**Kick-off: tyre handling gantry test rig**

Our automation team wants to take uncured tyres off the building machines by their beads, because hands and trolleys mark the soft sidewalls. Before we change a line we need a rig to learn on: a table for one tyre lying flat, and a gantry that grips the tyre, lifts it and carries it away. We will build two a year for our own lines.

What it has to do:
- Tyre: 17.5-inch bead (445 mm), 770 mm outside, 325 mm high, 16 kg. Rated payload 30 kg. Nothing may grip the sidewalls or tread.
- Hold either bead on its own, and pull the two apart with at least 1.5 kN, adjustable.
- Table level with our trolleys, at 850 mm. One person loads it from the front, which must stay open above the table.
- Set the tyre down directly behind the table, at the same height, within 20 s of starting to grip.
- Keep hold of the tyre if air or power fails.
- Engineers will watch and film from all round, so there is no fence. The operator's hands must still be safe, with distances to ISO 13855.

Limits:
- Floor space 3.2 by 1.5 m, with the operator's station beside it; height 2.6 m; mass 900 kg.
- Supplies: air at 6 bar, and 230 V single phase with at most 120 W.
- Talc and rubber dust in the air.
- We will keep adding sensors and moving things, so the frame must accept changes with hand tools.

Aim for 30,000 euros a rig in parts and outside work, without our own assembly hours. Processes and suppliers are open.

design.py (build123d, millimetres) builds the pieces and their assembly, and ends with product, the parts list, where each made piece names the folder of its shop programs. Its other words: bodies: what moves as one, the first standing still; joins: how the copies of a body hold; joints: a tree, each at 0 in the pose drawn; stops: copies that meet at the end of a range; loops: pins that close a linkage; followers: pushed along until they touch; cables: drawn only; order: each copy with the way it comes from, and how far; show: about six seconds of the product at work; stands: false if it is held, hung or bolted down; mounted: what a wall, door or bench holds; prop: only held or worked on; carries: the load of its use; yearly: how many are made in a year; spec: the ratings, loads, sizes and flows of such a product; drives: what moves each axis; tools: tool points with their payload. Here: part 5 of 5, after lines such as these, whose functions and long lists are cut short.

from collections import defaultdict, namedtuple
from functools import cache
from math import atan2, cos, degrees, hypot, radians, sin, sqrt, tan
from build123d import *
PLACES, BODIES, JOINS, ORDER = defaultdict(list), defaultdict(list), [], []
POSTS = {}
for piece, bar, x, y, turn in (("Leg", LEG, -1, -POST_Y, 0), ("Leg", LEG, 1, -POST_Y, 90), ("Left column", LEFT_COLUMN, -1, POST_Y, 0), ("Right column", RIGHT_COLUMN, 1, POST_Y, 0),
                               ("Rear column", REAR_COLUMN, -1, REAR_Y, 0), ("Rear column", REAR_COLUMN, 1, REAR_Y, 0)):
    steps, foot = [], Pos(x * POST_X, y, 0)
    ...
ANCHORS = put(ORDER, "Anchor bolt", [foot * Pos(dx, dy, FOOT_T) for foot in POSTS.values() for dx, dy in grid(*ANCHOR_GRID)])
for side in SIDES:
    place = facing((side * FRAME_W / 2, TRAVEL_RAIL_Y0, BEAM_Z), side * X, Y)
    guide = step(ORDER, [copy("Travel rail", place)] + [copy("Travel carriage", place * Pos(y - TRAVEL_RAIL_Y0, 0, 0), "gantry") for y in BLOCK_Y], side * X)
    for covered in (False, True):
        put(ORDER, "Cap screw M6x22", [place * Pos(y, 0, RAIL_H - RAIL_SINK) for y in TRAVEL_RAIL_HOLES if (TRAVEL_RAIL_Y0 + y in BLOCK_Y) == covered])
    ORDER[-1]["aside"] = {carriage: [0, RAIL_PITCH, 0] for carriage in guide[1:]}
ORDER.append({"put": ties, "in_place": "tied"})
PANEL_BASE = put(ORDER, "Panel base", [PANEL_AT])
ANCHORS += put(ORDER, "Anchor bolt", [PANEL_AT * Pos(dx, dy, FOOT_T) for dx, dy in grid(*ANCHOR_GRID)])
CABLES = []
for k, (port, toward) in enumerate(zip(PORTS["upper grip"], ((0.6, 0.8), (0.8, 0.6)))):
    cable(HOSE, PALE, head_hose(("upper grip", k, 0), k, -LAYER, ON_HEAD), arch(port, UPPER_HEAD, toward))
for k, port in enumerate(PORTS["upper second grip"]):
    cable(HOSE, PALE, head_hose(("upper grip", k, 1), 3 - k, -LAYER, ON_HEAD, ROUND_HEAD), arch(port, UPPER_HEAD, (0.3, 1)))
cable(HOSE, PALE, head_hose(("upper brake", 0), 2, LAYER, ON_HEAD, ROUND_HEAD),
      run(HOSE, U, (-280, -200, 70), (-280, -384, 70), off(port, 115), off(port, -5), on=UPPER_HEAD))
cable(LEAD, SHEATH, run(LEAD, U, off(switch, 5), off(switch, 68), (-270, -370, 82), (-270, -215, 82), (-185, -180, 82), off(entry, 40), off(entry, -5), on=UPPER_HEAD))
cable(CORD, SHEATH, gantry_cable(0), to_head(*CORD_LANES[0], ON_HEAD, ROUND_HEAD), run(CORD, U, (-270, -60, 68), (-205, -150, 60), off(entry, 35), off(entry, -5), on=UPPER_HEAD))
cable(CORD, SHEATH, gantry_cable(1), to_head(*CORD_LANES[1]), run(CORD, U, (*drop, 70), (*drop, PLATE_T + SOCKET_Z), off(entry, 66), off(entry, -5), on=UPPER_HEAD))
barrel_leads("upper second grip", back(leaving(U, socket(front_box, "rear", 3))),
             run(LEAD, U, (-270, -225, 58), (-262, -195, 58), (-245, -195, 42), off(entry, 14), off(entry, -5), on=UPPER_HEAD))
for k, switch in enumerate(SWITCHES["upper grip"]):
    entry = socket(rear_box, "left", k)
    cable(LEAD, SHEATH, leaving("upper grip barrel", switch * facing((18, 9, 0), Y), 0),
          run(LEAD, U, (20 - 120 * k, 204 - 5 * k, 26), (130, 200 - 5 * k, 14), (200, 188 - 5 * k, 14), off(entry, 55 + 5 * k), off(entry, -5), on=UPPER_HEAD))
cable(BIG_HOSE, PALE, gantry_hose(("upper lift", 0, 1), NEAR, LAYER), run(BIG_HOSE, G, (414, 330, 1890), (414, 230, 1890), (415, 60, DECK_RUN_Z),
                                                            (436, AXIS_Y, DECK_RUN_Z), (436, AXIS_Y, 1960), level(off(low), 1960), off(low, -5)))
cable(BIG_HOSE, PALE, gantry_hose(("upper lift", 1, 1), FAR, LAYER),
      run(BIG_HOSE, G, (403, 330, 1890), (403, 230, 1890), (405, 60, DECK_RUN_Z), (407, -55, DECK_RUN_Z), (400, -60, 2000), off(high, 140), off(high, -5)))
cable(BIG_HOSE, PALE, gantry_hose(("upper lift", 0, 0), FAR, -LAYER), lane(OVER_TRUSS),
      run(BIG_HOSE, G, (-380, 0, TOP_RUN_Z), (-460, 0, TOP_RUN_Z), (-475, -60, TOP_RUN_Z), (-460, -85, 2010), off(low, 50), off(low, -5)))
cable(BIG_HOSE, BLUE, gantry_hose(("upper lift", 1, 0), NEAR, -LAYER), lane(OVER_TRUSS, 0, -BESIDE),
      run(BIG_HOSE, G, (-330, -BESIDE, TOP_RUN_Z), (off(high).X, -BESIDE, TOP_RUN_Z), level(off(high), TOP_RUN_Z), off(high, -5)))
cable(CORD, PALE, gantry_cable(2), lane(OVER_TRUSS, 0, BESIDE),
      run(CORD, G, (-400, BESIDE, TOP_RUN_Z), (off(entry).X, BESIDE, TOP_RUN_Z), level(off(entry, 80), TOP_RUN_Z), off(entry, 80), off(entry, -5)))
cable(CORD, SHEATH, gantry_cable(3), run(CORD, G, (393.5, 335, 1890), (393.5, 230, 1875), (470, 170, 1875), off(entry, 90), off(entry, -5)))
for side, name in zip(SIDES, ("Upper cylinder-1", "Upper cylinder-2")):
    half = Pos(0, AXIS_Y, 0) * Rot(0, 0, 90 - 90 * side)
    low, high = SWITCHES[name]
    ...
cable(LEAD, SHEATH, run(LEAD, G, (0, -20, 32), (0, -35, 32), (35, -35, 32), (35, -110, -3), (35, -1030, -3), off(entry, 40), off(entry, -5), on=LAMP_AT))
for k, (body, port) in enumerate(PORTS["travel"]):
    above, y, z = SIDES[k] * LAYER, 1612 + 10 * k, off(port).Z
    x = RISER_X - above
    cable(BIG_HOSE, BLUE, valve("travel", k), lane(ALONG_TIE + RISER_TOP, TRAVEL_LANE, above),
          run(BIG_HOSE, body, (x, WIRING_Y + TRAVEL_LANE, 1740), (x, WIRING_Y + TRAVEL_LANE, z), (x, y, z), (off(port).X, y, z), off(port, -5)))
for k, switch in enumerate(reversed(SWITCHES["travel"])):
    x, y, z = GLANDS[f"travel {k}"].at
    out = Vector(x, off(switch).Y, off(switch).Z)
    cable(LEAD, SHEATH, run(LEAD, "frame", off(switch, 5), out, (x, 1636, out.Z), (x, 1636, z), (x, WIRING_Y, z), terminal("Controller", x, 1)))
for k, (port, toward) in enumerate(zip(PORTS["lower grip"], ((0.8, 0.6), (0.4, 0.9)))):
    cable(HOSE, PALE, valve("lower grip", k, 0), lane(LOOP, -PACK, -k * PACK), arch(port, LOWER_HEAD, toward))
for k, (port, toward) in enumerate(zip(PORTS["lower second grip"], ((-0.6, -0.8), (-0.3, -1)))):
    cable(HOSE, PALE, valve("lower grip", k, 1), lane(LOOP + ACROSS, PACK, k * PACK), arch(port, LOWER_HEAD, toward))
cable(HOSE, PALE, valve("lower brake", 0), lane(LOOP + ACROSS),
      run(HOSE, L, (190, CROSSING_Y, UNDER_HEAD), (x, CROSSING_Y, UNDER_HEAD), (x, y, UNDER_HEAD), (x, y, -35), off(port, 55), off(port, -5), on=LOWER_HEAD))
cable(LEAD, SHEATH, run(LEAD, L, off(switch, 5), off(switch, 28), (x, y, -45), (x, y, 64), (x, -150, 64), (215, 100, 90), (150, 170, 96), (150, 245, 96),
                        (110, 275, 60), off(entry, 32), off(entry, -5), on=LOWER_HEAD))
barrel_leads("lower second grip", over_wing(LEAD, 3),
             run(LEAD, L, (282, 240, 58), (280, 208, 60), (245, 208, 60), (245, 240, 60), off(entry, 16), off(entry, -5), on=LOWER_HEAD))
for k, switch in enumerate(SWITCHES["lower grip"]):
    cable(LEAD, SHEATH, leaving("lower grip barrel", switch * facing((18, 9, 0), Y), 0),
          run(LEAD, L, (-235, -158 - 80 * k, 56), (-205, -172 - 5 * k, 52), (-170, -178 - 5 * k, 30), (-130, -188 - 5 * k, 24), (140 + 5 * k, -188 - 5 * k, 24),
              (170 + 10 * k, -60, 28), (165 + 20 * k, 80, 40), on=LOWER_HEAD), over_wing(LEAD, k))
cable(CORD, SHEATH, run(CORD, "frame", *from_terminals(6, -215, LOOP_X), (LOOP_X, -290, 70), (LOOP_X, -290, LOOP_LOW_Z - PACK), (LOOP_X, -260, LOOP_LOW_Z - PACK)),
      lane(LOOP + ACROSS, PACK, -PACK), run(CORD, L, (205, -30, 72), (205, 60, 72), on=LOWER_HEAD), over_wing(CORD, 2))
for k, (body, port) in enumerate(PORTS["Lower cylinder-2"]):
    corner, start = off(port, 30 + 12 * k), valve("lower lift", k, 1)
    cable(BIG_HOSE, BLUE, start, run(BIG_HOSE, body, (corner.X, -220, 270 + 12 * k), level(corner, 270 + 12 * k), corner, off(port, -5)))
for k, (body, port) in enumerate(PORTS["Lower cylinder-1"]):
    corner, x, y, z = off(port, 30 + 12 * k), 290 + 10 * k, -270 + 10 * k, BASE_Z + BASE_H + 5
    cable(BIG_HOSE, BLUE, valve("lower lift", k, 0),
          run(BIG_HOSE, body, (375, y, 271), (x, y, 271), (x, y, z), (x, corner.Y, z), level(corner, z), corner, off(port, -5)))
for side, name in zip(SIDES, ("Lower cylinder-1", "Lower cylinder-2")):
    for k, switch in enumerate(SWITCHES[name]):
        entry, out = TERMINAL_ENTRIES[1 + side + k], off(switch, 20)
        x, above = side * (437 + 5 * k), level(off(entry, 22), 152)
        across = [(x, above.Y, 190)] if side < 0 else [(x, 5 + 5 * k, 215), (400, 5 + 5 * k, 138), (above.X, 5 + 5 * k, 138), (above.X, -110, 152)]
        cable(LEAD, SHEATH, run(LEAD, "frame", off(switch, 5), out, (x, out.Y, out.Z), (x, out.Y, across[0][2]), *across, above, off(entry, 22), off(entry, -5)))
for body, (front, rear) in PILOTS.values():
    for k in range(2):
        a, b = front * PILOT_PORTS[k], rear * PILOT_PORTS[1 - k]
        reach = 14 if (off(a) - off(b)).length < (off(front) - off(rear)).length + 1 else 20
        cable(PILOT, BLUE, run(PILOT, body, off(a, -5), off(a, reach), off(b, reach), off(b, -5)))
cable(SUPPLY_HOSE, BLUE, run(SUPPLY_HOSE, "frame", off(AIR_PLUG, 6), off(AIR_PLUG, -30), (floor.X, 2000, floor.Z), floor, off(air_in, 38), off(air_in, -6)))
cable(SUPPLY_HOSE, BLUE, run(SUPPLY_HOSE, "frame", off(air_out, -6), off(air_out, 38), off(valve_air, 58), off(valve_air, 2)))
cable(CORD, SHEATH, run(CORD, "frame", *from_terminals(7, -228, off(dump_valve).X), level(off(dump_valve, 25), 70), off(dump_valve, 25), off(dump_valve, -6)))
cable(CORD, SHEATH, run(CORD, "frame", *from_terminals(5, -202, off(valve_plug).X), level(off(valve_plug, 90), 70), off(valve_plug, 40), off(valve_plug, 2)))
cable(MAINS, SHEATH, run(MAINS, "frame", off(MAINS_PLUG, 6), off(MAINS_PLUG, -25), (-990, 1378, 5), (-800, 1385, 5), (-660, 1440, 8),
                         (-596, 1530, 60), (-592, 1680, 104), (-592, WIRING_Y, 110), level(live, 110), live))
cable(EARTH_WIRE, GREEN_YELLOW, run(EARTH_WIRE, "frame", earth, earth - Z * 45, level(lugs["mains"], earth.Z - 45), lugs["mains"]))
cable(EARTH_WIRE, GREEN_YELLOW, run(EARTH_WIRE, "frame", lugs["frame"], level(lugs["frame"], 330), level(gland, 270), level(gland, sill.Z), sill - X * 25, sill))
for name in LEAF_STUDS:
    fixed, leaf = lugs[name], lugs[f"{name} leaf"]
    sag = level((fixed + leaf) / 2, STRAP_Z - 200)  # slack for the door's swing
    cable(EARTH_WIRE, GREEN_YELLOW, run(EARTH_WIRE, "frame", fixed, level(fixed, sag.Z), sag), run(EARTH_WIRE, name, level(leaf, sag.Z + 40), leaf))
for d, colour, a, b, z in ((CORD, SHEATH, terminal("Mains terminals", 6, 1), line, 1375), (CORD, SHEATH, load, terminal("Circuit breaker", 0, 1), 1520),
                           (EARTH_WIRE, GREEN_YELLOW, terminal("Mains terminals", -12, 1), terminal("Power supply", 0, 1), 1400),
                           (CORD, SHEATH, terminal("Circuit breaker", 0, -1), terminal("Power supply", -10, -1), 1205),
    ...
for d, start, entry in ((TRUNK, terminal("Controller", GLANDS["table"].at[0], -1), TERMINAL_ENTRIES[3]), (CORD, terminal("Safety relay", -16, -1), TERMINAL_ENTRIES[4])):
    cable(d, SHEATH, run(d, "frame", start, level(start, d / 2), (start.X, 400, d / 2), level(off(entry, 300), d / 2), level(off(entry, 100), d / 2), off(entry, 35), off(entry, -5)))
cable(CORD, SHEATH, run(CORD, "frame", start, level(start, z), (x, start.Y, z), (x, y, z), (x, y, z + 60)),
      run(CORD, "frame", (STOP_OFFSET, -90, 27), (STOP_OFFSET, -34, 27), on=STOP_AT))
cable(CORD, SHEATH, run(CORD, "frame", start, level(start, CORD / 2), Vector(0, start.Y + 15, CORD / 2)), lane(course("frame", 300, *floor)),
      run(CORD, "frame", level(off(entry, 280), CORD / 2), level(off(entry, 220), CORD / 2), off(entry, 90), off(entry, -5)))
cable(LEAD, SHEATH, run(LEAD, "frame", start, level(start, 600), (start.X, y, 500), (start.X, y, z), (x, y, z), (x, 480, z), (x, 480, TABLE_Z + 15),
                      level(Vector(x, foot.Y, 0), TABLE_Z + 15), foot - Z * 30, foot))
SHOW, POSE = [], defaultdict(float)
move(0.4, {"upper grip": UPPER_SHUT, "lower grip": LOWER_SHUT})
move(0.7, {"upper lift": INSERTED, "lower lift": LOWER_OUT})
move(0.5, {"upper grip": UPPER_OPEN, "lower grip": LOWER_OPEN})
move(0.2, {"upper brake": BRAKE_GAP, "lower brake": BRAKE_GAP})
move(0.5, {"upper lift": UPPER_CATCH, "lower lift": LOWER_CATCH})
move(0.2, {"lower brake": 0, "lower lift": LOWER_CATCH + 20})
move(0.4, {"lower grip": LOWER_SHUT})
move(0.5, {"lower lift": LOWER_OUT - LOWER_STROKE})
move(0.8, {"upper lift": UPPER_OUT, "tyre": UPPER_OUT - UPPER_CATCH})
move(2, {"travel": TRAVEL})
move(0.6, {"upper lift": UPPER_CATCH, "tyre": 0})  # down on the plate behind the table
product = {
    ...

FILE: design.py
    # Supply rails
    #   230 V, 6 A: mains plug, cord, mains terminals, main switch, circuit breaker, power supply. The cord's earth core ends on the earth block,
    #     which is wired to the power supply and to the cabinet's stud; both door leaves and the frame each have an earth point of their own.
    #   24 V, first 2 A way of the fuse module: safety relay (0.15 A). Its two channels feed the dump valve (0.13 A) and the two-hand relay (0.1 A).
    #     The two-hand relay's channels feed the enabling valve (0.06 A) and the controller's group of valve outputs (seven of twelve coils at a time, 0.4 A).
    #     Dump valve and enabling valve hang on the relays by a safety cord of their own, and report back to them.
    #   24 V, second 2 A way, not switched: controller (0.35 A), switches, transmitters and tyre sensor (0.4 A), signal lamp (0.05 A).
    #   Air, 6 bar: air plug, service unit with the dump valve, valve terminal with the enabling valve; the exhaust leaves by their silencers.
    # Drives, each from its own valve, which a spring returns when its coil drops; the coils hang on the controller by the trunk cable and the terminal box
    #   travel: 5/3 valve with a pressurised middle, so both chambers are full before each stroke and the throttles hold 200 mm/s (5 J); the shock absorbers
    #     take 272 J at each end. Two 8 mm hoses along the tie; two slot switches, straight to the cabinet; the lamp warns, by the left truss box.
    #   upper lift: 5/3 valve with a vented middle, four 8 mm hoses through the travel chain, four pilot tubes; three slot switches and a transmitter, truss boxes.
    #   lower lift: 5/3 valve with a vented middle, four 8 mm hoses, four pilot tubes; two slot switches and a transmitter, terminal box. Its down stroke is
    #     regulated to 2 bar: with its weight it pulls 2.2 kN at most, which the upper lift's 2.4 kN matches.
    #   each grip: 5/3 valve with a vented middle and a double check block, four 6 mm hoses; four barrel switches, head boxes.
    #   each brake: 3/2 valve, one 6 mm hose that releases it; a slot switch proves it on, head box.
    #   The upper head's lines go through both chains, and the lower head's hang in a loop.
    # With the tyre sensor, the pressure switch and the two relays' reports, 21 digital inputs, both analogue ones and 13 outputs are used.
    # The rig has no guard, so it moves only while both buttons of the panel are held. Letting go drops the coils and the enabling valve: every valve
    # centres, the check valves hold lifts and grips, the springs set both brakes, and the tyre stays on the lips. Nothing moves when the air comes back.
    # A stop button also opens the dump valve, and needs a reset. The buttons on the check valves and check blocks let trapped air out through the throttles.
    "cables": CABLES,
    "order": ORDER,
    "carries": [{"on": ["Table-1"], "newtons": 300}, {"on": ["Stand plate-1"], "newtons": 300}, {"on": [f"Finger-{k}" for k in range(7, 13)], "newtons": 300}],
    "stands": False,
    "mounted": [f"Foot plate-{k + 1}" for k in range(len(POSTS))] + PANEL_BASE + ANCHORS,
    "show": SHOW,
    "spec": {"grams": 780000, "volts": 230, "watts": 120,
             # One finger's share when the lifts pull the beads apart at 6 bar, with the regulator wide open
             "loads": [{"on": "Finger-1", "newtons": 800, "way": [0, 0, 1]}, {"on": "Finger-7", "newtons": 400, "way": [0, 0, -1]}]},
}
